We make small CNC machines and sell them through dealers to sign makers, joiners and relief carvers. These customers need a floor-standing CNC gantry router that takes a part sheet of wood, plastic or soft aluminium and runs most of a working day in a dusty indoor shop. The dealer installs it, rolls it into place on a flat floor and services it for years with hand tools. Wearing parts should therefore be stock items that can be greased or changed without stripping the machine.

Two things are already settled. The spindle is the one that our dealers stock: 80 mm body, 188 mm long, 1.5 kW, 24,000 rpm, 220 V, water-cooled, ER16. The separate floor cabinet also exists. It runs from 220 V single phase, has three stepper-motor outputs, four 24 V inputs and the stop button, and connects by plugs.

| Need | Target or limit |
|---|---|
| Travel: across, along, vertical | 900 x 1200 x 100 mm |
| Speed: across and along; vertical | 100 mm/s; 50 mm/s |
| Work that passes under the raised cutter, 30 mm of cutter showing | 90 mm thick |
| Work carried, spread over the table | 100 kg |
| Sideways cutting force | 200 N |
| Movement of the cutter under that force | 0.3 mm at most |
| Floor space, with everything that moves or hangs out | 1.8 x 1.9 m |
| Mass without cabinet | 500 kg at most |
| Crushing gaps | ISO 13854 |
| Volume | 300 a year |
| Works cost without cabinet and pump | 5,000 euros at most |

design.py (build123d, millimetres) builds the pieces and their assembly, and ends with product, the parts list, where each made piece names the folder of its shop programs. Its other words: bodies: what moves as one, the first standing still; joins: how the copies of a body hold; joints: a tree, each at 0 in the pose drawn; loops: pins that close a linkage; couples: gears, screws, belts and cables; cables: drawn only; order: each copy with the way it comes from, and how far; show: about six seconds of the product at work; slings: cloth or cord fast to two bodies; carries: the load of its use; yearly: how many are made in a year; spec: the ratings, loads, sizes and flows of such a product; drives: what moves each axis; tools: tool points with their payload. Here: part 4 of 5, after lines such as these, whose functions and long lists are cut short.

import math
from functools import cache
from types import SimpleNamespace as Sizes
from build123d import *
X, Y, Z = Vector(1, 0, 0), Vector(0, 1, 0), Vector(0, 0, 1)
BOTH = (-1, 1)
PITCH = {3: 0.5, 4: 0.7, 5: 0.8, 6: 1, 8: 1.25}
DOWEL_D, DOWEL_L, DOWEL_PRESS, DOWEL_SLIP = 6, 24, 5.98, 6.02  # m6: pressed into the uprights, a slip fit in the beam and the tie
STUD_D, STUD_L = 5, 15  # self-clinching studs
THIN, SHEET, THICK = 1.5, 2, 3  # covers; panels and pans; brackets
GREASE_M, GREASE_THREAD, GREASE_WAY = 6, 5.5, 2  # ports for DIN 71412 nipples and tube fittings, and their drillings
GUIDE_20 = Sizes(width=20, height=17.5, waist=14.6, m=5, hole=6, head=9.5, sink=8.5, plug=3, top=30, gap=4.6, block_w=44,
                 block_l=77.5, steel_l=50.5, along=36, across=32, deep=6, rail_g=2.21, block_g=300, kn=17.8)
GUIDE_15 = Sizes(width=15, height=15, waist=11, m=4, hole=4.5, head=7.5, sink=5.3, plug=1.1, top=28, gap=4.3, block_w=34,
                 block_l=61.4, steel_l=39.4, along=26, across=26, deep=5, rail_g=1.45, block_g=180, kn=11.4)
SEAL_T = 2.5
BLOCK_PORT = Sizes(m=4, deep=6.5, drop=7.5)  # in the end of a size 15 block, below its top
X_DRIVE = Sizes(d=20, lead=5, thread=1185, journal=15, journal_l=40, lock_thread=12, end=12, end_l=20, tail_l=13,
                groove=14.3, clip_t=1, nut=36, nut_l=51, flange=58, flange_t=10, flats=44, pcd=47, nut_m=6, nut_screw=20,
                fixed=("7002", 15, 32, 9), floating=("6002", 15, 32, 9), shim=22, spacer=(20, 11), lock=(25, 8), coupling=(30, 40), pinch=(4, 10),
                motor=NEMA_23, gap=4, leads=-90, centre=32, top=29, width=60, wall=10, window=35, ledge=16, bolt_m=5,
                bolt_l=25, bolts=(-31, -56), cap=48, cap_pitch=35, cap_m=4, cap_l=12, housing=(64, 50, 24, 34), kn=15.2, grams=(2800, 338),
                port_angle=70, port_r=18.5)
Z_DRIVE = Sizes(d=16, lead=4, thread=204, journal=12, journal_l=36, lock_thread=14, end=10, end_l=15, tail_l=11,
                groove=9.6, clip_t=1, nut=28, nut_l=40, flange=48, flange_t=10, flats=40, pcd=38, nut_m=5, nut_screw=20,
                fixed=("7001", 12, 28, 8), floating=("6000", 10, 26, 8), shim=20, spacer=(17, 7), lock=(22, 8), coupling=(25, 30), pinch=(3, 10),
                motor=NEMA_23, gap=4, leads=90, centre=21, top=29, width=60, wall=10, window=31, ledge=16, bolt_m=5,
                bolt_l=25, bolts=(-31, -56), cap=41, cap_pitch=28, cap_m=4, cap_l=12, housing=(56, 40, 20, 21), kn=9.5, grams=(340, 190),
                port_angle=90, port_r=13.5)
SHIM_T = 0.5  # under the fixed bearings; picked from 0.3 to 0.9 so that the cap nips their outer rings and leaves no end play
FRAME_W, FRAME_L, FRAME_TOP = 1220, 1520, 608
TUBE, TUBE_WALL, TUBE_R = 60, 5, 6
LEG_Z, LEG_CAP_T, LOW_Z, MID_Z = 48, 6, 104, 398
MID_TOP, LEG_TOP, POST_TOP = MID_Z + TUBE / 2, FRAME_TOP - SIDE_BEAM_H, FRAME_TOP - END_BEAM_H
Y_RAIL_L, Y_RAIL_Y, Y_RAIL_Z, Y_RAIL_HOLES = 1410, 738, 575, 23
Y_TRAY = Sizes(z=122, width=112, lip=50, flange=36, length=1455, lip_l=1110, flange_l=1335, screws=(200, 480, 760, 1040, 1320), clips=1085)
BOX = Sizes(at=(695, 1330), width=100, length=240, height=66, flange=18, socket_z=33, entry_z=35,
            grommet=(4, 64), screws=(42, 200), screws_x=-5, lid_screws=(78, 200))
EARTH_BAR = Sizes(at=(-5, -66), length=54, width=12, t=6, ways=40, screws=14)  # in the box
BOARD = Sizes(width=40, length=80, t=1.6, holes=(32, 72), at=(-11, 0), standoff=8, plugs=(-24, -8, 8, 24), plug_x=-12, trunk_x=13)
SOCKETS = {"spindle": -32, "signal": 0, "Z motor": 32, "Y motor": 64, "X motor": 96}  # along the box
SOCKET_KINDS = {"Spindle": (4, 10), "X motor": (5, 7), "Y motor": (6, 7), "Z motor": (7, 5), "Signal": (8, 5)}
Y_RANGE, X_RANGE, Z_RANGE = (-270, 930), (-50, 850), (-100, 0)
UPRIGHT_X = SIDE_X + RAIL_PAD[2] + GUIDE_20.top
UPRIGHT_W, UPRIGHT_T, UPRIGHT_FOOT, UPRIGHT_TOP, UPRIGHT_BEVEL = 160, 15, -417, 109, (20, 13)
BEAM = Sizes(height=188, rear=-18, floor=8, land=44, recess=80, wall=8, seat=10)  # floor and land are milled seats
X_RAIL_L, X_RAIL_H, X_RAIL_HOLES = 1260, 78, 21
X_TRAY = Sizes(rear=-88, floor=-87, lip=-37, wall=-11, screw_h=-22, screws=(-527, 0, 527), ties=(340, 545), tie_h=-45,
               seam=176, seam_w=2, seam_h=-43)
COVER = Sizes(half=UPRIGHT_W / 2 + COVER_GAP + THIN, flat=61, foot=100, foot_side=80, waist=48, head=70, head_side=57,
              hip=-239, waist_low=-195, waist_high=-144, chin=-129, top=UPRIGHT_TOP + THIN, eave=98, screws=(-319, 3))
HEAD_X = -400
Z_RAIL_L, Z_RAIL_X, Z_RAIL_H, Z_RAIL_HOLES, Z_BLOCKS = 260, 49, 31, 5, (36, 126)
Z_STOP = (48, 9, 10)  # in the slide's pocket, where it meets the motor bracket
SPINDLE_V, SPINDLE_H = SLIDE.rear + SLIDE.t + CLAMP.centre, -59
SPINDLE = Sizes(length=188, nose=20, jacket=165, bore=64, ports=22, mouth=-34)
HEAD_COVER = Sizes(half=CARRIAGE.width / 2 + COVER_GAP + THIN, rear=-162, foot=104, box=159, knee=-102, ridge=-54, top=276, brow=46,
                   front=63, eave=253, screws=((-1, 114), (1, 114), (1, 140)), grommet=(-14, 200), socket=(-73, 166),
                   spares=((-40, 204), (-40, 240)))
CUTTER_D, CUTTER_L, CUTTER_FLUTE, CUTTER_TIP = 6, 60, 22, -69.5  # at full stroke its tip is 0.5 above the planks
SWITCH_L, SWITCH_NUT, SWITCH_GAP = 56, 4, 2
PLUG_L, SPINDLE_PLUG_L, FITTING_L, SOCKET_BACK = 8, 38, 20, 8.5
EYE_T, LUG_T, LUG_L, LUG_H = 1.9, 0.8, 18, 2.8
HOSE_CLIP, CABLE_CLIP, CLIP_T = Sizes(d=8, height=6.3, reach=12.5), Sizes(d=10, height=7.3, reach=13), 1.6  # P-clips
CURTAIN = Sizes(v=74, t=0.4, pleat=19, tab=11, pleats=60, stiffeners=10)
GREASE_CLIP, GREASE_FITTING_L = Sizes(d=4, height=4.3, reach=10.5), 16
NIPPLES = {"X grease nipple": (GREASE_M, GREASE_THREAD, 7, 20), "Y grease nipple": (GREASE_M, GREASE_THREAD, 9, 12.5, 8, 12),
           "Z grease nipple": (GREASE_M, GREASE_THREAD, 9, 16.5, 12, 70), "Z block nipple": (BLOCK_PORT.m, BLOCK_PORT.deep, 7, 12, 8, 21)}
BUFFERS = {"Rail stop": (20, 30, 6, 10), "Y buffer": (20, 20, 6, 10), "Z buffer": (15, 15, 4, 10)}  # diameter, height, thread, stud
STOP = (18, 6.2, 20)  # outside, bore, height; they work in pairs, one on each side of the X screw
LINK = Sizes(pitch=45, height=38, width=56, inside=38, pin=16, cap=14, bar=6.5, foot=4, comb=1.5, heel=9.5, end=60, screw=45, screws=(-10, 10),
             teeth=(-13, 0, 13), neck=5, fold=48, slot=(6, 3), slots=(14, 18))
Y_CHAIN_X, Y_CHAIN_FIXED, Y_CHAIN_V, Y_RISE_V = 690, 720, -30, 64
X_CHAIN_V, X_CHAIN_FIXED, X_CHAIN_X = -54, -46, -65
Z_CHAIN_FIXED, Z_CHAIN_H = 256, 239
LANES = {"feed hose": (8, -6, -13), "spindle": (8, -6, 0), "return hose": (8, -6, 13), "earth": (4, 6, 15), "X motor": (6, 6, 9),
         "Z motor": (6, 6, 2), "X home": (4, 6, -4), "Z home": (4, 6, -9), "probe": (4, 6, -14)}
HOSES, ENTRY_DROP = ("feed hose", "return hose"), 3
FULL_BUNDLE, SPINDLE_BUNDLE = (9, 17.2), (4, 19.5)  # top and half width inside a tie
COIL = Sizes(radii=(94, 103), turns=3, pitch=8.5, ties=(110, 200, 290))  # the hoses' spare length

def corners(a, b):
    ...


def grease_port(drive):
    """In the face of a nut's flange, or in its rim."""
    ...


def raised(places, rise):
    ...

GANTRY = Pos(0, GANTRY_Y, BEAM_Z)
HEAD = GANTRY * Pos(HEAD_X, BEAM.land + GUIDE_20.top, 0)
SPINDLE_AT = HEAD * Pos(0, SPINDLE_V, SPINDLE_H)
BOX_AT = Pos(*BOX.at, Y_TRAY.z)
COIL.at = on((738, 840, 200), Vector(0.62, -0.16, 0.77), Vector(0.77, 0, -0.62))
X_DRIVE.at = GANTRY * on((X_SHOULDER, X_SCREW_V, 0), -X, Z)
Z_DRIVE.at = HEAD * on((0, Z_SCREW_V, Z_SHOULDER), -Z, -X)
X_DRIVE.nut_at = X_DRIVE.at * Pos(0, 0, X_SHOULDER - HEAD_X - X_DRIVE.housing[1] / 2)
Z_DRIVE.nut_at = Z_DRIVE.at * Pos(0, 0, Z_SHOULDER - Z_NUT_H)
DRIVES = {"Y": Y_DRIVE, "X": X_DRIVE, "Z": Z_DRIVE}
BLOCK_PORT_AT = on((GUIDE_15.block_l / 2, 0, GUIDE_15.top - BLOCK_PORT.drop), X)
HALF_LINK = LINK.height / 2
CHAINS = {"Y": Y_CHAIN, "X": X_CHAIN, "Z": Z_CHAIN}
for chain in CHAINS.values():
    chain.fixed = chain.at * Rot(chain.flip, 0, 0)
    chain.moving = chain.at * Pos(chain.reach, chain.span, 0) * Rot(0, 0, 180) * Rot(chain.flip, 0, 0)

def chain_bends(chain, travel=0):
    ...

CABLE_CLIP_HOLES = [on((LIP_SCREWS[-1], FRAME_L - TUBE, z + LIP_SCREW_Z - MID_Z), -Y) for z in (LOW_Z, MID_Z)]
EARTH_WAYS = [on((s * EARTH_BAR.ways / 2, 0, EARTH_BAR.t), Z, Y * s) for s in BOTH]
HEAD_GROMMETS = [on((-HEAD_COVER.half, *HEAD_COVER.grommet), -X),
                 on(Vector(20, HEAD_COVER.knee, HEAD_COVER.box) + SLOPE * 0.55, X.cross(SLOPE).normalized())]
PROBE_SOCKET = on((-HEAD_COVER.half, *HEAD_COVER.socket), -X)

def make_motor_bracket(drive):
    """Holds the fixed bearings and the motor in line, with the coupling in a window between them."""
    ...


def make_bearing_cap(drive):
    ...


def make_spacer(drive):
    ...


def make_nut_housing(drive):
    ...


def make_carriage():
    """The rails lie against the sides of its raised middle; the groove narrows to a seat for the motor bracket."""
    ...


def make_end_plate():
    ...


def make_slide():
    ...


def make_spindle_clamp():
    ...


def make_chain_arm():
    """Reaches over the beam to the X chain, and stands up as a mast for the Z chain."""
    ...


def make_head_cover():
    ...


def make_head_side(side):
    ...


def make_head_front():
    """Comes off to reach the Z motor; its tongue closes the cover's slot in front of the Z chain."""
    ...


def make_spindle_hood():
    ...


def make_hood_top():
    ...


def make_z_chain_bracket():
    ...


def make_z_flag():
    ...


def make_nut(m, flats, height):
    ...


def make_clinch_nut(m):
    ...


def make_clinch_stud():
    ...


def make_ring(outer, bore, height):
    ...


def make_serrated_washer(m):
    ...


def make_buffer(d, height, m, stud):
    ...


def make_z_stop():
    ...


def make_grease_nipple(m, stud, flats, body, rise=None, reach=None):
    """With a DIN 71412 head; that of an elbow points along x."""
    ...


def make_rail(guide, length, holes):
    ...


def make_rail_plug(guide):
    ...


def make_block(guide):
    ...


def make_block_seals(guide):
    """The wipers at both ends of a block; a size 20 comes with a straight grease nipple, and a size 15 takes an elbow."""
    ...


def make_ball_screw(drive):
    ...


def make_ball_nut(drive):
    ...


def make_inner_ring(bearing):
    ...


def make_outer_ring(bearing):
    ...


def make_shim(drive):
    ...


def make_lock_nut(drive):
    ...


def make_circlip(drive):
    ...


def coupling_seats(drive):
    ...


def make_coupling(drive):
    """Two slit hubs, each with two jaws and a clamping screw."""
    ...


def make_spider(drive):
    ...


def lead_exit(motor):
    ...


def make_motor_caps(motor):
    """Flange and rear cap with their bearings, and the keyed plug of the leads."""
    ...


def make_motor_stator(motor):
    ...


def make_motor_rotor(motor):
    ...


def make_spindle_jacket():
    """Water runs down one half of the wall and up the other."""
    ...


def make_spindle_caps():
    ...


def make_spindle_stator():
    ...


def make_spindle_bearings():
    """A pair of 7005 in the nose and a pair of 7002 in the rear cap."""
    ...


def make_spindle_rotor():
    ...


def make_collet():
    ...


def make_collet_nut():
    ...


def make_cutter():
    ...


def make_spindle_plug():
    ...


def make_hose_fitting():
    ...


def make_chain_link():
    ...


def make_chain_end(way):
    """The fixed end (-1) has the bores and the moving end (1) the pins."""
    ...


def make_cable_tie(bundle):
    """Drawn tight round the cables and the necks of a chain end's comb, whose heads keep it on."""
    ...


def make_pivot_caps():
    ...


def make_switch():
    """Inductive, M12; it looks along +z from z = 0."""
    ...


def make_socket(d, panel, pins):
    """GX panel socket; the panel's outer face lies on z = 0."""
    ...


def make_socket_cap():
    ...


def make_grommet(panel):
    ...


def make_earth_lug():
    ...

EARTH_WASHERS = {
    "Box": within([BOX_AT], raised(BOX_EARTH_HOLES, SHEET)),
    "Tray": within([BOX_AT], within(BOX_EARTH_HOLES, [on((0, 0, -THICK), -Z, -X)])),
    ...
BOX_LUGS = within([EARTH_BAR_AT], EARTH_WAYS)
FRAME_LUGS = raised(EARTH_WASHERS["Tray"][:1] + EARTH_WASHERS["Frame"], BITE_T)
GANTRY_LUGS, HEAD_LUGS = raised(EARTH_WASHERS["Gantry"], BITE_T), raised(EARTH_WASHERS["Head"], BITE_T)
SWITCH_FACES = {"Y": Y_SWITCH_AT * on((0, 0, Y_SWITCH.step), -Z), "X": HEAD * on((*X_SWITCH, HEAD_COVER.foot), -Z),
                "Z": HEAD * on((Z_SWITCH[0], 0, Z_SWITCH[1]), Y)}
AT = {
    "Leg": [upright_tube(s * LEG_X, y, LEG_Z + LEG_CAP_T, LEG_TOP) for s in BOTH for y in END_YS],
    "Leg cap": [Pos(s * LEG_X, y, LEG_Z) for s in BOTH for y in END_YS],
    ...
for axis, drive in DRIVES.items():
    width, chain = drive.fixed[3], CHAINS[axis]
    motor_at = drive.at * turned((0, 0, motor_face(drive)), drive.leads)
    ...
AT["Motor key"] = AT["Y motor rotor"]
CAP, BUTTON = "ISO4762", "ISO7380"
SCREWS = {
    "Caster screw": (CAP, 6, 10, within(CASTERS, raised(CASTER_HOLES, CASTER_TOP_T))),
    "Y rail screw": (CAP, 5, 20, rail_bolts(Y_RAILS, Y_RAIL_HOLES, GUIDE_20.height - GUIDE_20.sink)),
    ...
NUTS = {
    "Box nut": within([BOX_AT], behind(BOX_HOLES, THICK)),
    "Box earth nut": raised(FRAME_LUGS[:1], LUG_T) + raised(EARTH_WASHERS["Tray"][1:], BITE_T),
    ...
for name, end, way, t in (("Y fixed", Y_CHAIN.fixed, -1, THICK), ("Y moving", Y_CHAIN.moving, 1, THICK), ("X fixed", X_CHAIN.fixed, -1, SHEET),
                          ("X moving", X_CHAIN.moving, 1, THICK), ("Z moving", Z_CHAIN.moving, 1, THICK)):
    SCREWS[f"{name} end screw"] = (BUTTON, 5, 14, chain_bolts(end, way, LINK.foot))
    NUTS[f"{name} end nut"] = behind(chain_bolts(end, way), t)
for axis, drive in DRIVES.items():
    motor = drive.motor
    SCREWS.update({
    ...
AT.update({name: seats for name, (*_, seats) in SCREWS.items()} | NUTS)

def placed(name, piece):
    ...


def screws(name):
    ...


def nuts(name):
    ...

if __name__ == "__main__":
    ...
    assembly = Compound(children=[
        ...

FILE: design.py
        *screws("Upright cover screw"),  # Upright cover screw
        *screws("Y chain bracket screw"),  # Y chain bracket screw
        *screws("X tray screw"),  # X tray screw
        *screws("Gantry earth screw"),  # Gantry earth screw
        *screws("Tray tie screw"),  # Tray tie screw
        *nuts("Tray tie nut"),  # Tray tie nut
        *screws("X flag screw"),  # X flag screw
        # ---- X axis
        *placed("X motor bracket", make_motor_bracket(X_DRIVE)),  # X motor bracket
        *placed("X bearing cap", make_bearing_cap(X_DRIVE)),  # X bearing cap
        *placed("X spacer", make_spacer(X_DRIVE)),  # X spacer
        *placed("X shim", make_shim(X_DRIVE)),  # X shim
        *placed("X nut housing", make_nut_housing(X_DRIVE)),  # X nut housing
        *placed("X ball screw", make_ball_screw(X_DRIVE)),  # X ball screw
        *placed("X ball nut", make_ball_nut(X_DRIVE)),  # X ball nut
        *placed("X lock nut", make_lock_nut(X_DRIVE)),  # X lock nut
        *placed("X circlip", make_circlip(X_DRIVE)),  # X circlip
        *placed("X coupling", make_coupling(X_DRIVE)),  # X coupling
        *placed("X spider", make_spider(X_DRIVE)),  # X spider
        *placed("X fixed inner ring", make_inner_ring(X_DRIVE.fixed)),  # X fixed inner ring
        *placed("X fixed outer ring", make_outer_ring(X_DRIVE.fixed)),  # X fixed outer ring
        *placed("X floating inner ring", make_inner_ring(X_DRIVE.floating)),  # X floating inner ring
        *placed("X floating outer ring", make_outer_ring(X_DRIVE.floating)),  # X floating outer ring
        *placed("X motor caps", make_motor_caps(X_DRIVE.motor)),  # X motor caps
        *placed("X motor stator", make_motor_stator(X_DRIVE.motor)),  # X motor stator
        *placed("X motor rotor", make_motor_rotor(X_DRIVE.motor)),  # X motor rotor
        *placed("X rail", make_rail(GUIDE_20, X_RAIL_L, X_RAIL_HOLES)),  # X rail
        *placed("X block", make_block(GUIDE_20)),  # X block
        *placed("X block seals", make_block_seals(GUIDE_20)),  # X block seals
        *placed("X home switch", make_switch()),  # X home switch
        *placed("X switch nut", make_nut(12, 17, SWITCH_NUT)),  # X switch nut
        *placed("X chain fixed end", make_chain_end(-1)),  # X chain fixed end
        *placed("X chain moving end", make_chain_end(1)),  # X chain moving end
        *placed("X chain link", make_chain_link()),  # X chain link
        *placed("X pivot caps", make_pivot_caps()),  # X pivot caps
        *placed("X cable tie", make_cable_tie(FULL_BUNDLE)),  # X cable tie
        *screws("X rail screw"),  # X rail screw
        *screws("X block screw"),  # X block screw
        *screws("X bracket screw"),  # X bracket screw
        *screws("X cap screw"),  # X cap screw
        *screws("X motor screw"),  # X motor screw
        *screws("X coupling screw"),  # X coupling screw
        *screws("X flange screw"),  # X flange screw
        *screws("X housing screw"),  # X housing screw
        *screws("X fixed end screw"),  # X fixed end screw
        *screws("X moving end screw"),  # X moving end screw
        *nuts("X fixed end nut"),  # X fixed end nut
        *nuts("X moving end nut"),  # X moving end nut
        *placed("X stop", make_ring(*STOP)),  # X stop
        *screws("X stop screw"),  # X stop screw
        *placed("X rail plug", make_rail_plug(GUIDE_20)),  # X rail plug
        *placed("X grease nipple", make_grease_nipple(*NIPPLES["X grease nipple"])),  # X grease nipple
        # ---- carriage
        *placed("Carriage", make_carriage()),  # Carriage
        *placed("End plate", make_end_plate()),  # End plate
        *placed("Chain arm", make_chain_arm()),  # Chain arm
        *placed("Head cover", make_head_cover()),  # Head cover
        *placed("Left head side", make_head_side(-1)),  # Left head side
        *placed("Right head side", make_head_side(1)),  # Right head side
        *placed("Head front", make_head_front()),  # Head front
        *placed("Head front nut", make_clinch_nut(4)),  # Head front nut
        *placed("Head side nut", make_clinch_nut(4)),  # Head side nut
        *placed("Arm stud", make_clinch_stud()),  # Arm stud
        *placed("Head earth lug", make_earth_lug()),  # Head earth lug
        *placed("Head earth washer", make_serrated_washer(5)),  # Head earth washer
        *placed("Head grommet", make_grommet(THIN)),  # Head grommet
        *placed("Probe socket", make_socket(12, THIN, 3)),  # Probe socket
        *placed("Probe socket nut", make_nut(12, 17, 4)),  # Probe socket nut
        *placed("Probe socket cap", make_socket_cap()),  # Probe socket cap
        *screws("X web screw"),  # X web screw
        *screws("End plate screw"),  # End plate screw
        *screws("Arm screw"),  # Arm screw
        *screws("Head cover screw"),  # Head cover screw
        *screws("Head front screw"),  # Head front screw
        *screws("Head side screw"),  # Head side screw
        *nuts("Arm nut"),  # Arm nut
        # ---- Z axis
        *placed("Z motor bracket", make_motor_bracket(Z_DRIVE)),  # Z motor bracket
        *placed("Z bearing cap", make_bearing_cap(Z_DRIVE)),  # Z bearing cap
        *placed("Z spacer", make_spacer(Z_DRIVE)),  # Z spacer
        *placed("Z shim", make_shim(Z_DRIVE)),  # Z shim
        *placed("Z nut housing", make_nut_housing(Z_DRIVE)),  # Z nut housing
        *placed("Z ball screw", make_ball_screw(Z_DRIVE)),  # Z ball screw
        *placed("Z ball nut", make_ball_nut(Z_DRIVE)),  # Z ball nut
        *placed("Z lock nut", make_lock_nut(Z_DRIVE)),  # Z lock nut
        *placed("Z circlip", make_circlip(Z_DRIVE)),  # Z circlip
        *placed("Z coupling", make_coupling(Z_DRIVE)),  # Z coupling
        *placed("Z spider", make_spider(Z_DRIVE)),  # Z spider
        *placed("Z fixed inner ring", make_inner_ring(Z_DRIVE.fixed)),  # Z fixed inner ring
        *placed("Z fixed outer ring", make_outer_ring(Z_DRIVE.fixed)),  # Z fixed outer ring
        *placed("Z floating inner ring", make_inner_ring(Z_DRIVE.floating)),  # Z floating inner ring
        *placed("Z floating outer ring", make_outer_ring(Z_DRIVE.floating)),  # Z floating outer ring
        *placed("Z motor caps", make_motor_caps(Z_DRIVE.motor)),  # Z motor caps
        *placed("Z motor stator", make_motor_stator(Z_DRIVE.motor)),  # Z motor stator
        *placed("Z motor rotor", make_motor_rotor(Z_DRIVE.motor)),  # Z motor rotor
        *placed("Z rail", make_rail(GUIDE_15, Z_RAIL_L, Z_RAIL_HOLES)),  # Z rail
        *placed("Z block", make_block(GUIDE_15)),  # Z block
        *placed("Z block seals", make_block_seals(GUIDE_15)),  # Z block seals
        *placed("Z home switch", make_switch()),  # Z home switch
        *placed("Z switch nut", make_nut(12, 17, SWITCH_NUT)),  # Z switch nut
        *placed("Z chain fixed end", make_chain_end(-1)),  # Z chain fixed end
        *placed("Z chain moving end", make_chain_end(1)),  # Z chain moving end
        *placed("Z chain link", make_chain_link()),  # Z chain link
        *placed("Z pivot caps", make_pivot_caps()),  # Z pivot caps
        *placed("Z cable tie", make_cable_tie(SPINDLE_BUNDLE)),  # Z cable tie
        *screws("Z rail screw"),  # Z rail screw
        *screws("Z block screw"),  # Z block screw
        *screws("Z bracket screw"),  # Z bracket screw
        *screws("Z cap screw"),  # Z cap screw
        *screws("Z motor screw"),  # Z motor screw
        *screws("Z coupling screw"),  # Z coupling screw
        *screws("Z flange screw"),  # Z flange screw
        *screws("Z housing screw"),  # Z housing screw
        *screws("Z moving end screw"),  # Z moving end screw
        *nuts("Z moving end nut"),  # Z moving end nut
        *placed("Z rail plug", make_rail_plug(GUIDE_15)),  # Z rail plug
        *placed("Z grease nipple", make_grease_nipple(*NIPPLES["Z grease nipple"])),  # Z grease nipple
        *placed("Z block nipple", make_grease_nipple(*NIPPLES["Z block nipple"])),  # Z block nipple
        *placed("Z stop", make_z_stop()),  # Z stop
        *placed("Z buffer", make_buffer(*BUFFERS["Z buffer"])),  # Z buffer
        # ---- slide and spindle
        *placed("Slide", make_slide()),  # Slide
        *placed("Spindle clamp", make_spindle_clamp()),  # Spindle clamp
        *placed("Spindle hood", make_spindle_hood()),  # Spindle hood
        *placed("Hood top", make_hood_top()),  # Hood top
        *placed("Z chain bracket", make_z_chain_bracket()),  # Z chain bracket
        *placed("Z flag", make_z_flag()),  # Z flag
        *placed("Spindle jacket", make_spindle_jacket()),  # Spindle jacket
        *placed("Spindle caps", make_spindle_caps()),  # Spindle caps
        *placed("Spindle stator", make_spindle_stator()),  # Spindle stator
        *placed("Spindle bearings", make_spindle_bearings()),  # Spindle bearings
        *placed("Spindle rotor", make_spindle_rotor()),  # Spindle rotor
        *placed("Spindle plug", make_spindle_plug()),  # Spindle plug
        *placed("Hose fitting", make_hose_fitting()),  # Hose fitting
        *placed("Collet", make_collet()),  # Collet
        *placed("Collet nut", make_collet_nut()),  # Collet nut
        *placed("Cutter", make_cutter()),  # Cutter
        *screws("Clamp screw"),  # Clamp screw
        *screws("Pinch screw"),  # Pinch screw
        *screws("Hood screw"),  # Hood screw
        *screws("Z flag screw"),  # Z flag screw
        *screws("Z chain bracket screw"),  # Z chain bracket screw
    ])


# ================================================================ the product
def copies(*names):
    """Every copy of the pieces named; a name with its number stands for itself."""
    return [copy for name in names for copy in ([f"{name}-{k + 1}" for k in range(len(AT[name]))] if name in AT else [name])]


def of(axis, *names):
    return [f"{axis} {name}" for name in names]


def xyz(vector):
    return [round(v, 4) + 0.0 for v in Vector(vector)]


def normal(place):
    return Plane(place).z_dir


def place_of(copy):
    name, _, number = copy.rpartition("-")
    return AT[name][int(number) - 1]


def beside(side, name):
    return [copy for copy in copies(name) if place_of(copy).position.X * side > 0]


def tabs_on(side_tube):
    x, _, z = place_of(side_tube).position
    return [tab for tab in beside(x, "Skirt tab") if abs(place_of(tab).position.Z - z) < TUBE]


# ---------------------------------------------------------------- pieces
def thread(male, d, pitch, z0, z1, at=Location()):
    return {"male": male, "d": d, "pitch": pitch, "from": xyz((at * Pos(0, 0, z0)).position), "to": xyz((at * Pos(0, 0, z1)).position)}


def bought(name, material, finish, grams, *threads):
    return {"bought": name, "material": material, "finish": finish, "grams": grams, **({"threads": list(threads)} if threads else {})}


BLUE, BLACK = "#58a6ee paint", "#161618 paint"
MADE = {
    ("mild steel S235", BLACK): [
        "Leg", "Leg cap", "Side tube", "Tray tube", "End tube", "Left side beam", "Right side beam", "Rail pad", "End beam", "Post", "Bearer",
        "Mirrored end beam", "Table strip", "Riser", "Drive pad", "Tail pad", "Caster plate", "Left upright", "Right upright", "Cross tie", "Tie plate", "Nut pad"],
    ("steel DC01", BLACK): [
        "Rear panel", "Front panel", "Front gusset", "Y tray", "Connector box", "Box lid", "X tray", "Y chain bracket", "Chain arm",
        "Head cover", "Left head side", "Right head side", "Head front", "Z chain bracket", "Y switch bracket", "X flag", "Z flag", "Skirt tab"],
    ("steel DC01", BLUE): [
        "Deck", "Skirt", "Skirt end", "Rear cover", "Rear cover end", "Front cover", "Left front corner", "Right front corner", "Left front cheek",
        "Right front cheek", "Upright cover", "Left cover flank", "Right cover flank", "Spindle hood", "Hood top"],
    ("aluminium 6063-T6", "aluminium"): ["Plank"],
    ("aluminium 6063-T6", BLACK): ["Beam"],
    ("aluminium 5052-H32", BLACK): ["Beam cover"],
    ("aluminium 5052-H32", "aluminium"): ["Rating plate"],
    ("aluminium 6061-T6", "black anodised aluminium"): ["Carriage", "End plate", "Slide", "Spindle clamp"],
    ("aluminium 6061-T6", "aluminium"): ["Tail support", *[f"{axis} {name}" for axis in DRIVES for name in ("motor bracket", "nut housing")]],
    ("mild steel S235", "blackened steel"): [f"{axis} bearing cap" for axis in DRIVES],
    ("steel C45", "blackened steel"): [f"{axis} spacer" for axis in DRIVES],
    ("FR4", "green plastic"): ["Junction board"],
}
CASTER = "levelling caster 73 x 73, 66 high, wheel 45, 250 kg"
MOTOR_SPINDLE = "water-cooled spindle motor 80 x 188, 1.5 kW, 220 V, 400 Hz, 24000 rpm, ER16"
GX20, GX12 = "GX20 panel socket with nut, {} pins, 250 V, {} A", "GX12 panel socket with nut and cap, 3 pins, 125 V, 5 A"
PIECES = {
    **{name: {"folder": name.lower().replace(" ", "_"), "material": material, "finish": finish} for (material, finish), names in MADE.items() for name in names},
    **{name: {"bought": f"{standard} M{m}x{length}", "finish": "zinc steel" if standard == BUTTON else "blackened steel"}
       for name, (standard, m, length, _) in SCREWS.items()},
    **{name: bought(f"polyurethane buffer {d} x {h}, 90 Shore A, stud M{m}", "steel, polyurethane faced", "black rubber", round(d * d * h / 600 + 2),
                    thread(True, m, PITCH[m], 0, -stud)) for name, (d, h, m, stud) in BUFFERS.items()},
    "X stop": bought(f"stop collar {STOP[0]} x {STOP[2]} for M6, polyurethane on a 10 mm steel bush", "steel, polyurethane faced", "black rubber", 12),
    "Z stop": bought("self-adhesive polyurethane bumper strip {} x {} x {}, 90 Shore A".format(*Z_STOP), "polyurethane", "black rubber", 5),
    **{name: bought(f"grease nipple M{NIPPLES[name][0]}, {kind}", "steel", "zinc steel", grams, thread(True, NIPPLES[name][0], PITCH[NIPPLES[name][0]], 0, -NIPPLES[name][1]))
       for name, kind, grams in (("X grease nipple", "straight, long body", 8), ("Y grease nipple", "DIN 71412 C, 90 degrees", 8.3),
                                 ("Z grease nipple", "on an elbow with a 55 mm extension", 22), ("Z block nipple", "90 degrees, long neck, for a size 15 guide", 7))},
    "Grease fitting": bought("straight compression fitting M6 for 4 mm lubrication tube", "brass", "brass", 7, thread(True, GREASE_M, PITCH[GREASE_M], 0, -GREASE_THREAD)),
    "Rivet": {"bought": "RIVET 3x3"},
    "Dowel": {"bought": f"ISO2338 {DOWEL_D}x{DOWEL_L}"},
    **dict.fromkeys(NUTS, {"bought": "ISO7040 M5"}),
    **dict.fromkeys(("Lid nut", "Head front nut", "Head side nut"), {"bought": "CLINCH M4"}),
    **dict.fromkeys(("Apron nut", "Skirt nut"), {"bought": "CLINCH M5"}),
    "Arm stud": {"bought": f"STUD M{STUD_D}x{STUD_L}"},
    "Standoff": {"bought": f"STANDOFF M3x{BOARD.standoff}"},
    "Motor key": bought("parallel key DIN 6885 B 5 x 5 x 20", "steel C45", "bright steel", 4),
    **dict.fromkeys(("Rail plug", "X rail plug"), bought("hole cap for a size 20 profile rail", "PA6", "#2fa878 plastic", 0.2)),
    "Z rail plug": bought("hole cap for a size 15 profile rail", "PA6", "#2fa878 plastic", 0.06),
    "Caster top": bought(CASTER, "steel", "zinc steel", 200),
    "Caster body": bought(CASTER, "die-cast aluminium", "#e6e4de paint", 280),
    "Caster adjuster": bought(CASTER, "PA6", "#b5222a plastic", 20),
    "Caster foot": bought(CASTER, "steel, rubber faced", "black plastic", 70),
    "Caster wheel": bought(CASTER, "PA6", "black plastic", 40),
    "Caster axle": bought(CASTER, "steel", "zinc steel", 15),
    **{f"{kind} socket": bought(GX20.format(*rating), "zinc", "nickel", 19, thread(True, 20, 1, -SHEET, 13 - SHEET)) for kind, rating in SOCKET_KINDS.items()},
    **{f"{kind} socket nut": bought(GX20.format(*rating), "brass", "nickel", 2.4, thread(False, 20, 1, 0, 2)) for kind, rating in SOCKET_KINDS.items()},
    "Probe socket": bought(GX12, "zinc", "nickel", 8, thread(True, 12, 1, -THIN, 13 - THIN)),
    "Probe socket nut": bought(GX12, "brass", "nickel", 4, thread(False, 12, 1, 0, 4)),
    "Probe socket cap": bought(GX12, "zinc", "nickel", 14, thread(False, 12, 1, 0, 6.5)),
    "Cable entry": bought("membrane grommet M40 for seven cables, with strain relief", "rubber", "black rubber", 9),
    **{name: bought(f"rubber-lined P-clip {clip.d} x 12 for an M5 screw", "steel", "zinc steel", 6)
       for name, clip in (("Hose clip", HOSE_CLIP), ("Cable clip", CABLE_CLIP), ("Grease clip", GREASE_CLIP))},
    "Box grommet": bought("rubber grommet for a 20 mm hole, 20 x 15, 2 mm panel", "rubber", "black rubber", 2),
    "Head grommet": bought("rubber grommet for a 20 mm hole, 20 x 15, 1.5 mm panel", "rubber", "black rubber", 2),
    **{f"{where} earth lug": bought("crimp ring terminal M5, 1.5-2.5 mm2", "copper", "tin", 1) for where in ("Box", "Frame", "Gantry", "Head")},
    **{f"{where} earth washer": bought("serrated washer DIN 6798 A for M5", "spring steel", "zinc steel", 0.25) for where in EARTH_WASHERS},
    "Main earth washer": bought("serrated washer DIN 6798 A for M6", "spring steel", "zinc steel", 0.35),
    "Main earth plain washer": {"bought": "ISO7089 M6"},
    "Earth bar": bought(f"tinned brass earth bar {EARTH_BAR.width} x {EARTH_BAR.t}, two M5 ways", "brass", "tin", 29,
                        *[thread(False, 5, PITCH[5], 0, -EARTH_BAR.t, way) for way in EARTH_WAYS]),
    "Coil tie": {**bought("black nylon cable tie, 3.6 wide", "PA6", "black plastic", 0.5), "flexible": True},
    **dict.fromkeys(("Left curtain", "Right curtain"),
                    bought(f"pleated way cover {BEAM.height} high, {CURTAIN.pleats} pleats of {CURTAIN.pleat}", "fabric", "black fabric", 160)),
    "Tray tie": {**bought("black nylon cable tie, 4.8 wide, with an eye for M5", "PA6", "black plastic", 1.5), "flexible": True},
    "Spindle jacket": bought(MOTOR_SPINDLE, "stainless steel 304", "stainless steel", 1150),
    "Spindle caps": bought(MOTOR_SPINDLE, "aluminium", "black anodised aluminium", 500,
                           *[thread(False, 8, 1, SPINDLE.length, SPINDLE.length - 10, Pos(s * SPINDLE.ports, 0)) for s in BOTH]),
    "Spindle stator": bought(MOTOR_SPINDLE, "laminated steel", "copper", 1350),
    "Spindle bearings": bought(MOTOR_SPINDLE, "bearing steel", "ground steel", 220),
    "Spindle rotor": bought(MOTOR_SPINDLE, "alloy steel", "ground steel", 1050, thread(True, 22, 1.5, SPINDLE.mouth, -20)),
    "Spindle plug": bought(MOTOR_SPINDLE, "zinc", "nickel", 40),
    "Hose fitting": bought("hose fitting M8 x 1 with cap nut, for 8 mm hose", "brass", "nickel", 14, thread(True, 8, 1, 0, -7)),
    "Collet": bought("spring collet ER16, 6 mm", "spring steel", "ground steel", 20),
    "Collet nut": bought("collet nut ER16 A, M22 x 1.5", "alloy steel", "blackened steel", 38, thread(False, 22, 1.5, SPINDLE.mouth + 12, SPINDLE.mouth - 3)),
    "Cutter": bought(f"carbide-tipped two-flute router bit {CUTTER_D} x {CUTTER_FLUTE} x {CUTTER_L}", "tool steel", "ground steel", 12),
}
GUIDES = {"Y": (GUIDE_20, Y_RAIL_L), "X": (GUIDE_20, X_RAIL_L), "Z": (GUIDE_15, Z_RAIL_L)}
PLUGS = {"Y": "Rail plug", "X": "X rail plug", "Z": "Z rail plug"}
for axis, d in DRIVES.items():
    (g, length), m = GUIDES[axis], d.pinch[0]
    guide = f"profile rail and carriage {g.width}, standard, {length} long, {g.kn} kN"
    screw = f"ball screw and nut {d.d} x {d.lead}, thread {d.thread} long, {d.kn} kN"
    bearing = "angular contact ball bearing {} 2RS, {} x {} x {}, matched for light preload".format(*d.fixed)
    coupling = f"clamping jaw coupling {d.coupling[0]} x {d.coupling[1]}, bores {d.motor.shaft} and {d.end}"
    switch = "inductive proximity switch M12 with two nuts, flush, NPN, 24 V, 4 mm"
    chain = f"cable chain 25 x 38, pitch 45, R55, {CHAINS[axis].links} links"
    PIECES.update({f"{axis} {name}": piece for name, piece in {
        "rail": bought(guide, "bearing steel", "ground steel", round(g.rail_g * length)),
        "block": bought(guide, "bearing steel", "ground steel", g.block_g - 6,
                        *[thread(False, g.m, PITCH[g.m], g.top, g.top - g.deep, Pos(x, y)) for x, y in corners(g.along, g.across)],
                        *[thread(False, BLOCK_PORT.m, PITCH[BLOCK_PORT.m], -SEAL_T, -BLOCK_PORT.deep - 1, BLOCK_PORT_AT)] * (g is GUIDE_15)),
        "block seals": bought(guide, "acetal (POM)", "#c8281e plastic", 6),
        "ball screw": bought(screw, "bearing steel", "bright steel", d.grams[0], thread(True, d.d, d.lead, 0, d.thread),
                             thread(True, d.journal, 1, -d.journal_l, d.lock_thread - d.journal_l)),
        "ball nut": bought(screw, "bearing steel", "grey steel", d.grams[1], thread(False, d.d, d.lead, -d.flange_t, d.nut_l - d.flange_t),
                           thread(False, GREASE_M, PITCH[GREASE_M], 0, -GREASE_THREAD - 1, grease_port(d))),
        "fixed inner ring": bought(bearing, "bearing steel", "ground steel", round(d.fixed[1] ** 2 * d.fixed[3] / 200)),
        "fixed outer ring": bought(bearing, "bearing steel", "ground steel", round(d.fixed[2] ** 2 * d.fixed[3] / 450)),
        "floating inner ring": {"bought": f"BEARING {d.floating[0]}"},
        "floating outer ring": {"bought": f"BEARING {d.floating[0]}"},
        "shim": bought(f"shim ring {d.shim} x {d.fixed[2]} x {SHIM_T}, steel, DIN 988", "steel", "bright steel", round((d.fixed[2] ** 2 - d.shim**2) / 325, 1)),
        "lock nut": bought(f"self-locking bearing nut M{d.journal} x 1", "steel", "blackened steel", round(d.lock[0] ** 2 * d.lock[1] / 280), thread(False, d.journal, 1, 0, d.lock[1])),
        "circlip": bought(f"shaft circlip DIN 471 {d.floating[1]} x {d.clip_t}", "spring steel", "blackened steel", round(d.floating[1] / 16, 1)),
        "coupling": bought(coupling, "aluminium", "aluminium", round(d.coupling[0] ** 2 * d.coupling[1] / 700),
                           *[thread(False, m, PITCH[m], -d.coupling[0] / 8 - 0.5, -d.coupling[0] / 2, seat) for seat in coupling_seats(d)]),
        "spider": bought(coupling, "polyurethane", "#b5222a plastic", 4),
        "motor caps": bought(d.motor.name, "die-cast aluminium", "aluminium", d.motor.grams[0]),
        "motor stator": bought(d.motor.name, "laminated steel", "black paint", d.motor.grams[1]),
        "motor rotor": bought(d.motor.name, "stainless steel 303", "ground steel", d.motor.grams[2]),
        "home switch": bought(switch, "brass", "nickel", 25, thread(True, 12, 1, -1, 5 - SWITCH_L)),
        "switch nut": bought(switch, "brass", "nickel", 4, thread(False, 12, 1, 0, SWITCH_NUT)),
        "chain fixed end": bought("end bracket with bores, for a 25 x 38 cable chain", "PA6-GF30", "#222428 plastic", 40),
        "chain moving end": bought("end bracket with pins, for a 25 x 38 cable chain", "PA6-GF30", "#222428 plastic", 40),
        "cable tie": {**bought("black nylon cable tie, 3.6 wide", "PA6", "black plastic", 0.8), "flexible": True},
        "chain link": bought(chain, "PA6-GF30", "#222428 plastic", 38),
        "pivot caps": bought(chain, "PA6", "#18a5e0 plastic", 1),
    }.items()})


# ---------------------------------------------------------------- bodies
def standing(axis):
    """What an axis leaves on the link that carries it."""
    return of(axis, "rail", "rail screw", "motor bracket", "bracket screw", "bearing cap", "cap screw", "fixed outer ring", "floating outer ring",
              "shim", "motor caps", "motor stator", "motor screw", "chain fixed end", "cable tie-1")


def travelling(axis):
    return of(axis, "block", "block seals", "block screw", "ball nut", "nut housing", "flange screw", "housing screw", "chain moving end",
              "moving end screw", "moving end nut", "cable tie-2", f"pivot caps-{CHAINS[axis].links + 1}")


BODIES = {
    "base": copies("Leg"),
    "gantry": copies(*travelling("Y"), *standing("X"), "Left upright", "Right upright", "Cross tie", "Tie plate", "Nut pad", "Beam", "Dowel",
                     "Beam screw", "Tie screw", "Upright cover", "Left cover flank", "Right cover flank", "Upright cover screw", "X tray",
                     "X tray screw", "X fixed end screw", "X fixed end nut", "Tray tie", "Tray tie screw", "Tray tie nut", "Y chain bracket",
                     "Y chain bracket screw", "Gantry earth lug", "Gantry earth screw", "Beam cover", "Beam cover screw", "X flag", "X flag screw",
                     "X stop", "X stop screw", "Left curtain", "Right curtain", "X rail plug", "Gantry earth washer", "Y grease nipple",
                     "Grease fitting", "Grease clip", "Grease clip screw"),
    "carriage": copies(*travelling("X"), *standing("Z"), "Carriage", "X web screw", "End plate", "End plate screw", "Chain arm", "Arm screw",
                       "Head cover", "Left head side", "Right head side", "Head cover screw", "Head grommet", "Probe socket", "Probe socket nut",
                       "Probe socket cap", "Head front", "Head front screw", "Head front nut", "Arm stud", "Arm nut", "Head earth lug",
                       "Z buffer", "X home switch", "X switch nut", "Z home switch", "Z switch nut", "Z rail plug", "Head earth washer",
                       "Head side nut", "Head side screw", "X grease nipple"),
    "slide": copies(*travelling("Z"), "Slide", "Spindle clamp", "Clamp screw", "Pinch screw", "Spindle hood", "Hood top", "Hood screw",
                    "Z chain bracket", "Z chain bracket screw", "Z flag", "Z flag screw", "Spindle jacket", "Spindle caps", "Spindle stator",
                    "Spindle bearings", "Spindle plug", "Hose fitting", "Z stop", "Z grease nipple", "Z block nipple"),
    "spindle": copies("Spindle rotor", "Collet", "Collet nut", "Cutter"),
}
for axis, chain in CHAINS.items():
    BODIES[f"{axis} screw"] = copies(*of(axis, "ball screw", "fixed inner ring", "floating inner ring", "spacer", "lock nut", "circlip",
                                         "coupling", "spider", "coupling screw", "motor rotor"))
    BODIES.update({f"{axis} link {k}": of(axis, f"chain link-{k}", f"pivot caps-{k}") for k in range(1, chain.links + 1)})
BODIES["Y screw"].append("Motor key-1")

# ---------------------------------------------------------------- joins: MIG on the frame and tie, in stitches along pads and strips; TIG on the covers' corners
WELDS = {
    "Leg-1": ["Leg cap-1", "Side tube-1", "Side tube-2", "End tube-1", "End tube-2", "Left side beam", "Rear panel"],
    "Leg-2": ["Leg cap-2", "Side tube-1", "Side tube-2", "End tube-3", "End tube-4", "Left side beam", "Front gusset-1"],
    "Leg-3": ["Leg cap-3", "Tray tube", "Side tube-3", "End tube-1", "End tube-2", "Right side beam", "Rear panel"],
    "Leg-4": ["Leg cap-4", "Tray tube", "Side tube-3", "End tube-3", "End tube-4", "Right side beam", "Front gusset-2"],
    "Left side beam-1": ["End beam-1", "Mirrored end beam-2", "Rail pad-1"],
    "Right side beam-1": ["End beam-2", "Mirrored end beam-1", "Rail pad-2"],
    "End beam-1": ["Bearer-1", "Bearer-2", "Post-1"],
    "End beam-2": ["Bearer-3", "Bearer-4", "Post-4"],
    "Mirrored end beam-1": ["Bearer-3", "Bearer-4", "Post-2"],
    "Mirrored end beam-2": ["Bearer-1", "Bearer-2", "Post-3"],
    **{bearer: [strip] for bearer, strip in zip(copies("Bearer"), copies("Table strip"))},
    "End tube-2": ["Post-1", "Post-2", "Riser-1"],
    "End tube-4": ["Post-3", "Post-4", "Riser-2"],
    "Riser-1": ["Tail pad"],
    "Riser-2": ["Drive pad"],
    "Side tube-1": ["Caster plate-1", "Caster plate-2", *tabs_on("Side tube-1")],
    "Tray tube-1": ["Caster plate-3", "Caster plate-4", *tabs_on("Tray tube-1")],
    "Side tube-2": tabs_on("Side tube-2"),
    "Side tube-3": tabs_on("Side tube-3"),
    "Rear panel-1": ["End tube-1", "End tube-2"],
    "Front panel-1": ["Front gusset", "End tube-4"],
    "Cross tie-1": ["Tie plate", "Nut pad"],
    "Skirt-1": ["Skirt end-1", "Skirt end-2"],
    "Skirt-2": ["Skirt end-3", "Skirt end-4"],
    "Rear cover-1": ["Rear cover end"],
    "Front cover-1": ["Left front corner", "Right front corner", "Left front cheek", "Right front cheek"],
    "Upright cover-1": ["Left cover flank-1", "Right cover flank-1"],
    "Upright cover-2": ["Left cover flank-2", "Right cover flank-2"],
    "Head cover-1": ["Left head side", "Right head side"],
    "Spindle hood-1": ["Hood top"],
}
JOINS = [
    *[[first, other, "weld"] for first, others in WELDS.items() for other in copies(*others)],
    *[[plug, f"{axis} rail-{2 * k // len(AT[name]) + 1}", "press"] for axis, name in PLUGS.items() for k, plug in enumerate(copies(name))],
    *[[pin, "Left upright-1" if place_of(pin).position.X < 0 else "Right upright-1", "press"] for pin in copies("Dowel")],
    *[[insert, "Connector box-1", "press"] for insert in copies("Standoff", "Lid nut")],
    *[[nut, "Front panel-1", "press"] for nut in copies("Apron nut")],
    *[[nut, f"Skirt-{k}", "press"] for k, s in enumerate(BOTH, 1) for nut in beside(s, "Skirt nut")],
    *[[nut, "Right head side-1", "press"] for nut in copies("Head side nut")],
    *[[nut, "Left head side-1" if place_of(nut).position.X < HEAD_X else "Right head side-1", "press"] for nut in copies("Head front nut")],
    *[[stud, "Chain arm-1", "press"] for stud in copies("Arm stud")],
    *[[f"{axis} coupling-1", f"{axis} {shaft}-1", "clamp"] for axis in DRIVES for shaft in ("ball screw", "motor rotor")],
    *[[f"{axis} cable tie-{k}", f"{axis} chain {end} end-1", "tie"] for axis in CHAINS for k, end in enumerate(("fixed", "moving"), 1)],
    *[[f"{axis} circlip-1", f"{axis} ball screw-1", "snap"] for axis in DRIVES],
    ["Cable entry-1", "Connector box-1", "snap"],
    ["Z stop-1", "Slide-1", "glue"],
    ["Spindle clamp-1", "Spindle jacket-1", "clamp"],
    ["Collet-1", "Cutter-1", "clamp"],  # shut by its cone and nut, not by a screw across the slits
    # The curtains' tabs are self-adhesive hook-and-loop tape, and peel off for service
    ["Left curtain-1", "Left cover flank-1", "glue"], ["Left curtain-1", "Carriage-1", "glue"],
    ["Right curtain-1", "Right cover flank-2", "glue"], ["Right curtain-1", "Carriage-1", "glue"],
]

# ---------------------------------------------------------------- joints
# The chains' hinges end at stops that are moulded inside the bought links
AXES = {"Y": (Y, Y_RANGE, 100), "X": (X, X_RANGE, 100), "Z": (Z, Z_RANGE, 50)}  # way, range, mm a second
HOLDING_NM = {"Y": 4.5, "X": 1.9, "Z": 1.9}
JOINTS = [{"name": axis, "type": "slide", "on": CHAINS[axis].bodies[0], "moves": CHAINS[axis].bodies[1], "at": xyz(AT[f"{axis} block"][0].position),
           "axis": xyz(way), "range": list(travel)} for axis, (way, travel, _) in AXES.items()]
JOINTS.append({"name": "spindle", "type": "hinge", "on": "slide", "moves": "spindle", "at": xyz(SPINDLE_AT.position), "axis": xyz(-Z)})
MOTORS = [{"joint": "spindle", "by": ["Spindle stator-1", "Spindle rotor-1"], "rated": 0.6, "peak": 0.9, "speed": 24000 * 6}]
COUPLES, LOOPS = [], []
for axis, (way, _, speed) in AXES.items():
    drive, chain = DRIVES[axis], CHAINS[axis]
    thrust = HOLDING_NM[axis] * 2 * math.pi * 0.9 / (drive.lead / 1000)  # a stepper gives a third of this at speed
    MOTORS.append({"joint": axis, "by": of(axis, "motor stator-1", "motor rotor-1"), "rated": round(thrust / 3), "peak": round(thrust), "speed": speed})
    JOINTS.append({"name": f"{axis} screw", "type": "hinge", "on": chain.bodies[0], "moves": f"{axis} screw", "at": xyz(drive.at.position), "axis": xyz(way)})
    COUPLES.append({"follows": f"{axis} screw", "drive": axis, "ratio": -360 / drive.lead, "between": of(axis, "ball screw-1", "ball nut-1"), "unit": True})
    for k, (place, bend) in enumerate(zip(AT[f"{axis} chain link"], chain_bends(chain))):
        JOINTS.append({"name": f"{axis} link {k + 1}", "type": "hinge", "on": f"{axis} link {k}" if k else chain.bodies[0], "moves": f"{axis} link {k + 1}",
                       "at": xyz(place.position), "axis": xyz(normal(place)), "range": [round(-bend - 0.5, 1), round(LINK.fold - bend, 1)], "limp": True})
    LOOPS.append({"between": [f"{axis} link {chain.links}", chain.bodies[1]], "at": xyz(chain.moving.position), "axis": xyz(normal(chain.at))})

# ---------------------------------------------------------------- cables and hoses
BEND = 3.2  # diameters
HOSE, LEAD, EARTH, NYLON = "#f0562a plastic", "black rubber", "#7fae2e plastic", "#e8e4d8 plastic"


def laid(body, frame, d, *points):
    """Straight runs between the points, with a bend at each corner."""
    points = [(frame * Pos(p)).position for p in points]
    ways = [(b - a).normalized() for a, b in zip(points, points[1:])]
    through = [(points[0], ways[0])]
    for corner, before, after in zip(points[1:], ways, ways[1:]):
        half = math.radians(before.get_angle(after)) / 2
        reach, sag = BEND * d * math.tan(half), BEND * d * (1 / math.cos(half) - 1)
        crown = [(corner + (after - before).normalized() * sag, (before + after).normalized())] if half > 0.4 else []
        through += [(corner - before * reach, before), *crown, (corner + after * reach, after)]
    return [[body, xyz(p), xyz(way)] for p, way in through + [(points[-1], ways[-1])]]


def in_chain(axis, v, w):
    return [[f"{axis} link {k}", xyz((link * Pos(LINK.pitch / 2, v, w)).position), xyz(Plane(link).x_dir)]
            for k, link in enumerate(AT[f"{axis} chain link"], 1)]


def motor_plug(axis, frame=Location()):
    return tuple((frame.inverse() * AT[f"{axis} motor caps"][0] * lead_exit(DRIVES[axis].motor) * Pos(0, 0, PLUG_L)).position)


def switch_tail(axis, frame=Location()):
    return tuple((frame.inverse() * AT[f"{axis} home switch"][0] * Pos(0, 0, -SWITCH_L)).position)


def socket_back(name):
    return BOX.width / 2 - SHEET - SOCKET_BACK, SOCKETS[name], BOX.socket_z

def barrel(lug, frame=Location()):
    return (frame.inverse() * lug * Pos(LUG_L, 0, LUG_H)).position


def board_plug(x, y):
    return BOARD.at[0] + x, BOARD.at[1] + y, BOARD.standoff + BOARD.t


def from_the_coil(name):
    """A hose hangs in a coil until it is led to the pump, and runs through its clip on the tray without a joint."""
    (d, v, w), k = LANES[name], HOSES.index(name)
    x, out, y, z = Y_CHAIN_X - w, 796 + 12 * k, Y_TRAY.lip_l + 20 + 15 * k, Y_TRAY.z + HOSE_CLIP.height
    turns = [COIL.at * Rot(0, 0, -45 * n) * Pos(COIL.radii[k], 0, COIL.pitch * n / 8) for n in reversed(range(8 * COIL.turns))]
    lane = [(x, along, Y_TRAY.z + HALF_LINK + v) for along in (Y_TRAY.clips - 85, Y_CHAIN_FIXED + LINK.pitch / 2)]
    tray = laid("base", Location(), d, (out, y - 90, z), (out, y, z), (x, y, z), (x, Y_TRAY.clips - 25, z), *lane)
    return [["base", xyz(p.position), xyz(Plane(p).y_dir)] for p in turns] + tray


def from_the_box(name):
    """From its socket, plug or lug through the cable entry, and along the tray."""
    d, v, w = LANES[name]
    x, wall, z, high, top = Y_CHAIN_X - BOX.at[0] - w, -BOX.length / 2, BOX.entry_z + v - ENTRY_DROP, 44, 54
    if name == "earth":
        lug = barrel(BOX_LUGS[0], BOX_AT)
        start = [lug, lug - Y * 9, (x, wall + 12, z)]
    elif name in SOCKETS:
        socket = socket_back(name)
        over = [(x, socket[1] - 34, high), (x, wall + 50, high)] * (name != "spindle")
        start = [socket, (x, *socket[1:]), *over, (x, wall + 20, z)]
    else:
        plug = board_plug(BOARD.plug_x, BOARD.plugs[("X home", "Z home", "probe").index(name)])
        start = [plug, (*plug[:2], top), (x, plug[1] - 14, top), (x, wall + 50, top), (x, wall + 20, z)]
    lane = [(x, along, HALF_LINK + v) for along in (wall - 175, Y_CHAIN_FIXED - BOX.at[1] + LINK.pitch / 2)]
    return laid("base", BOX_AT, d, *start, (x, wall - 30, z), *lane)


def up_the_upright(name, *points):
    """Out of the Y chain, up in front of its bracket, and on under the right cover."""
    d, v, w = LANES[name]
    x, turn_v, h = Y_CHAIN_X - w, Y_RISE_V + v, UPRIGHT_FOOT - THICK - HALF_LINK - v
    rise = [(x, Y_CHAIN_V + LINK.pitch / 2, h), (x, turn_v, h), (x, turn_v, UPRIGHT_FOOT + (2 if name == "earth" else 24))]
    return (from_the_coil if name in HOSES else from_the_box)(name) + in_chain("Y", v, w) + laid("gantry", GANTRY, d, *rise, *points)


def to_head(name, turn_x, turn_h, *points):
    """Through the upright's notch, along the tray, through the X chain, and up into the head cover."""
    d, v, w = LANES[name]
    x, y, h = UPRIGHT_X + UPRIGHT_T + 18.5 + v, X_CHAIN_V + w, X_TRAY.floor + HALF_LINK + v
    tray = [(x, y, h), (X_CHAIN_FIXED + LINK.pitch / 2, y, h)]
    if name == "earth":
        lug = barrel(GANTRY_LUGS[1], GANTRY)
        start = laid("gantry", GANTRY, d, lug, lug + Z * 15, (x, lug.Y, h - 75), (x, y, h - 35), *tray)
    else:
        start = up_the_upright(name, (x, y, COVER.hip), *tray)
    y, h = y - BEAM.land - GUIDE_20.top, HEAD_COVER.foot - HALF_LINK - v
    rise = [(X_CHAIN_X + LINK.pitch / 2, y, h), (turn_x, y, h), (turn_x, y, turn_h)]
    return start + in_chain("X", v, w) + laid("carriage", HEAD, d, *rise, *points)


def to_spindle(name, turn_x, x, end):
    v = -THICK - HALF_LINK
    mast = to_head(name, turn_x, 143, (x, v, 143), (x, v, Z_CHAIN_FIXED - LINK.pitch / 2))
    down = [HEAD * Pos(x, SPINDLE_V, Z_CHAIN_H - reach) for reach in (LINK.pitch / 2, LINK.end - 2)] + [end]
    return mast + in_chain("Z", 0, -x) + [["slide", xyz(place.position), xyz(-Z)] for place in down]


def conduit():
    """The Z motor's lead loops round the back of the head in it."""
    side, slope = HEAD_GROMMETS
    loop = [(slope.position, normal(slope)), ((20, -112, 231), -Y), ((6.5, -144.5, 227), (-1, -1, -0.3)), ((-26, -158, 217), (-1, 0, -0.3)),
            ((-80, -138, 202), (-0.75, 0.65, -0.15)), ((-118, -55, 199), Y), ((-106, -26, 200), (1, 1, 0)), (side.position - X * 3, X), (side.position, X)]
    return [["carriage", xyz((HEAD * Pos(p)).position), xyz(Vector(way).normalized())] for p, way in loop]


def under_the_frame(d, start, shift, z_top, *points):
    """Down through the connector box's grommet, in under the side tube, and up through the two clips, beside the other cable."""
    start = [(BOX_AT * Pos(p)).position for p in start + [(BOX.grommet[0] + shift, BOX.grommet[1], start[-1][2])]]
    x, y, _ = (CABLE_CLIP_HOLES[0] * Pos(-CABLE_CLIP.reach, 0, CABLE_CLIP.height - shift)).position
    hole, z = start[-1], LOW_Z - TUBE / 2 - d
    return laid("base", Location(), d, *start, (hole.X, hole.Y, z), (hole.X, y, z), (x, y, z), (x, y, z_top), *points)


def grease_line():
    """From the Y nut's flange through the clips on the tie to the left upright."""
    nut, upright = raised(AT["Grease fitting"], GREASE_FITTING_L)
    first, last = ((clip * Pos(-GREASE_CLIP.reach, 0, GREASE_CLIP.height)).position for clip in AT["Grease clip"])
    landing = nut.position + normal(nut) * ((first.Z - nut.position.Z) / normal(nut).Z)
    return laid("gantry", Location(), GREASE_CLIP.d, nut.position, landing, first + X * 90, last - X * 60, upright.position + X * 30, upright.position)


def harness():
    y_motor, x_motor, z_motor = motor_plug("Y"), motor_plug("X", GANTRY), motor_plug("Z", HEAD)
    y_home, x_home, z_home = switch_tail("Y"), switch_tail("X", HEAD), switch_tail("Z", HEAD)
    box, gantry, head = barrel(BOX_LUGS[1], BOX_AT), barrel(GANTRY_LUGS[0], GANTRY), barrel(HEAD_LUGS[0], HEAD)
    tray, frame, earth_pin = *map(barrel, FRAME_LUGS), Vector(socket_back("spindle")) - Z * 7
    trunk, y_plug = board_plug(BOARD.trunk_x, 0), board_plug(BOARD.plug_x, BOARD.plugs[3])
    probe = (PROBE_SOCKET * Pos(0, 0, -THIN - SOCKET_BACK)).position
    side, slope = HEAD_GROMMETS
    front, beside_motor, waist = FRAME_L - TUBE, z_motor[0] - 20, UPRIGHT_X + COVER.waist - 9
    routes = [
        (8, HOSE, to_spindle("feed hose", 43, 14.5, AT["Hose fitting"][1] * Pos(0, 0, FITTING_L))),
        (8, HOSE, to_spindle("return hose", 21, -14.5, AT["Hose fitting"][0] * Pos(0, 0, FITTING_L))),
        (8, LEAD, to_spindle("spindle", 32, 0, AT["Spindle plug"][0] * Pos(0, 0, SPINDLE_PLUG_L))),
        (6, LEAD, under_the_frame(6, [socket_back("Y motor")], 2, MID_TOP + 42, (400, front - 5, y_motor[2]), (400, *y_motor[1:]), y_motor)),
        (6, LEAD, up_the_upright("X motor", (waist, x_motor[1], COVER.hip), (waist, x_motor[1], COVER.chin), (*x_motor[:2], -60), x_motor)),
        (6, LEAD, to_head("Z motor", 52, 122, (50, -57, 122), slope.position - normal(slope) * 20, slope.position) + conduit()[1:-2]
         + laid("carriage", HEAD, 6, side.position - X * 3, (beside_motor, *HEAD_COVER.grommet), (beside_motor, side.position.Y, z_motor[2]),
                (beside_motor, *z_motor[1:]), z_motor)),
        (12, LEAD, conduit()),
        (4, LEAD, under_the_frame(4, [y_plug, (*y_plug[:2], 54)], -3, MID_TOP + 24, (110, front - 10, MID_TOP + 24),
                                  (110, front - 10, y_home[2] + 30), (*y_home[:2], y_home[2] + 30), y_home)),
        (4, LEAD, to_head("X home", 52, 130, (65, -55, 130), (65, -55, 178), (*x_home[:2], 178), x_home)),
        (4, LEAD, to_head("Z home", 52, 136, (57, -36, 136), (z_home[0], -36, z_home[2]), z_home)),
        (4, LEAD, to_head("probe", 52, 151, (-30, -108, 151), (-30, probe.Y, probe.Z), probe)),
        (5, LEAD, laid("base", BOX_AT, 5, socket_back("signal"), (*trunk[:2], BOX.socket_z), trunk)),
        (3, EARTH, laid("base", BOX_AT, 3, earth_pin, earth_pin - X * 16, box + Y * 8, box)),
        (4, EARTH, laid("base", Location(), 4, tray, tray - X * 35, frame + Vector(17, -35, 0), frame - Y * 6, frame)),
        (4, EARTH, up_the_upright("earth", gantry + Vector(8, 0, -24), gantry - Z * 6, gantry)),
        (4, EARTH, to_head("earth", 36, 120, (head.X, -82, 120), head - Y * 8, head)),
        (GREASE_CLIP.d, NYLON, grease_line()),
    ]
    return [{"d": d, "finish": finish, "through": through} for d, finish, through in routes]


# The cabinet is left out with its cables, which plug into the five GX20 sockets of the connector box, and with its
# 10 mm2 earth lead, whose eye is bolted under the frame's main earth screw.
# Rail       Source in the cabinet                    Current and protection
# 220 V AC   mains, through breaker and contactor     16 A breaker
# 0-220 V    1.5 kW inverter, three phases, 400 Hz    5 A, trips above 7.5 A
# 48 V DC    transformer and rectifier                10 A fuse, to the three stepper drivers
# 24 V DC    control supply, ahead of the contactor   0.5 A fuse
# Load           Driver or input          Socket         Cable
# spindle        inverter U, V, W, earth  4 pins, 10 A   4 x 1.0 shielded, through the Y, X and Z chains
# Z motor        Z driver, 2.8 A          7 pins, 5 A    4 x 0.5 and screen, through the Y and X chains and the conduit
# Y motor        Y driver, 4.2 A          6 pins, 7 A    4 x 0.75 and screen, under the frame
# X motor        X driver, 2.8 A          5 pins, 7 A    4 x 0.5 and screen, through the Y chain
# junction board 24 V, 0 V, four inputs   8 pins, 5 A    6 x 0.25 to J1
# X home switch  input 1                  J2             3 x 0.25, through the Y and X chains
# Z home switch  input 2                  J3             3 x 0.25, through the Y and X chains
# tool probe     input 3                  J4             3 x 0.25, through the Y and X chains to the socket on the head
# Y home switch  input 4                  J5             3 x 0.25, under the frame
# The protective earth passes no plug: from the main earth screw through the frame, in 2.5 mm2 to the tray, the box and its earth bar,
# and from the bar through the Y chain to the gantry and through the X chain to the head. The spindle cable's earth core, which serves
# the slide, and its screen are soldered to the socket's earth pin, and that pin is wired to the bar as well.
# which cuts the inverter and the 48 V rail. The water hoses run unbroken from the pump to the spindle, and outside the box.
CABLES = harness()


# ---------------------------------------------------------------- order of assembly
def put(way, travel, *names):
    return [{"put": copies(*names), "from": xyz(way), "travel": travel}]


def one_by_one(way, travel, *names):
    return [step for copy in copies(*names) for step in put(way, travel, copy)]


def driven(*names, sense=1, travel=None):
    """Copies that go in along their own axes, those of one direction in one step."""
    steps = []
    for name in names:
        ways = {}
        for copy in copies(name) if isinstance(name, str) else name:
            ways.setdefault(tuple(xyz(normal(place_of(copy)) * sense)), []).append(copy)
        for way, alike in ways.items():
            piece = alike[0].rpartition("-")[0]
            steps += put(way, travel or (SCREWS[piece][2] + 12 if piece in SCREWS else 25), *alike)
    return steps


def along(names, *moves):
    return [{"put": names, "path": [xyz(move) for move in moves]}]


def group(name, first, steps):
    return [{"group": name, "steps": [{"put": copies(*first)}, *steps]}]


def bench(name, first, steps, way, travel):
    """A group that is built aside, and then put in."""
    return group(name, first, steps) + put(way, travel, f"@{name}")


def guide_steps(axis, way):
    steps = driven(f"{axis} rail", f"{axis} rail screw", PLUGS[axis])
    for k in range(1, 5):
        steps += put(way, GUIDES[axis][1], f"{axis} block-{k}", f"{axis} block seals-{k}")
    return steps


def drive_steps(axis, way, travel):
    """Screw, nut housing, bearings, coupling and motor go together on the bench."""
    drive = DRIVES[axis]
    tail = normal(drive.at)
    bearings = put(tail, 40, f"{axis} shim") + [step for k in (1, 2) for step in put(tail, 40, *of(axis, f"fixed inner ring-{k}", f"fixed outer ring-{k}"))]
    key = put(tail, 30, "Motor key") if axis == "Y" else []
    coupling = put(tail, 40, f"{axis} coupling", f"{axis} spider") + driven([f"{axis} coupling screw-1"])
    return bench(f"{axis} drive", of(axis, "ball screw", "ball nut"), [
        *put(tail, drive.thread, f"{axis} nut housing"), *driven(f"{axis} flange screw", ["Grease fitting-1" if axis == "Y" else f"{axis} grease nipple-1"]),
        *bench(f"{axis} fixed end", [f"{axis} motor bracket"], bearings + driven(f"{axis} bearing cap", f"{axis} cap screw"), -tail, 100),
        *one_by_one(-tail, 110, f"{axis} spacer", f"{axis} lock nut"),
        *bench(f"{axis} motor", of(axis, "motor caps", "motor stator", "motor rotor"), key + coupling, -tail, 80),
        *driven(f"{axis} motor screw", [f"{axis} coupling screw-2"]),
        *put(tail, 25, f"{axis} floating inner ring", f"{axis} floating outer ring"), *put(tail, 10, f"{axis} circlip"),
    ], way, travel)


def switch_steps(axis):
    look = normal(SWITCH_FACES[axis])
    return put(-look, SWITCH_L, f"{axis} home switch", f"{axis} switch nut-2") + put(look, SWITCH_L, f"{axis} switch nut-1")


def end_steps(axis, end):
    return put(normal(AT[f"{axis} {end} end screw"][0]), 20, f"{axis} chain {end} end") + driven(*of(axis, f"{end} end screw", f"{end} end nut"))


def chain_steps(axis):
    # The chain comes made up, with its caps; only its end links are sprung over the brackets' pins
    links = [{"put": [copy], "in_place": "opened"} for copy in copies(f"{axis} chain link")]
    return links + [{"put": copies(f"{axis} pivot caps"), "in_place": "opened"}, {"put": copies(f"{axis} cable tie"), "in_place": "tied"}]
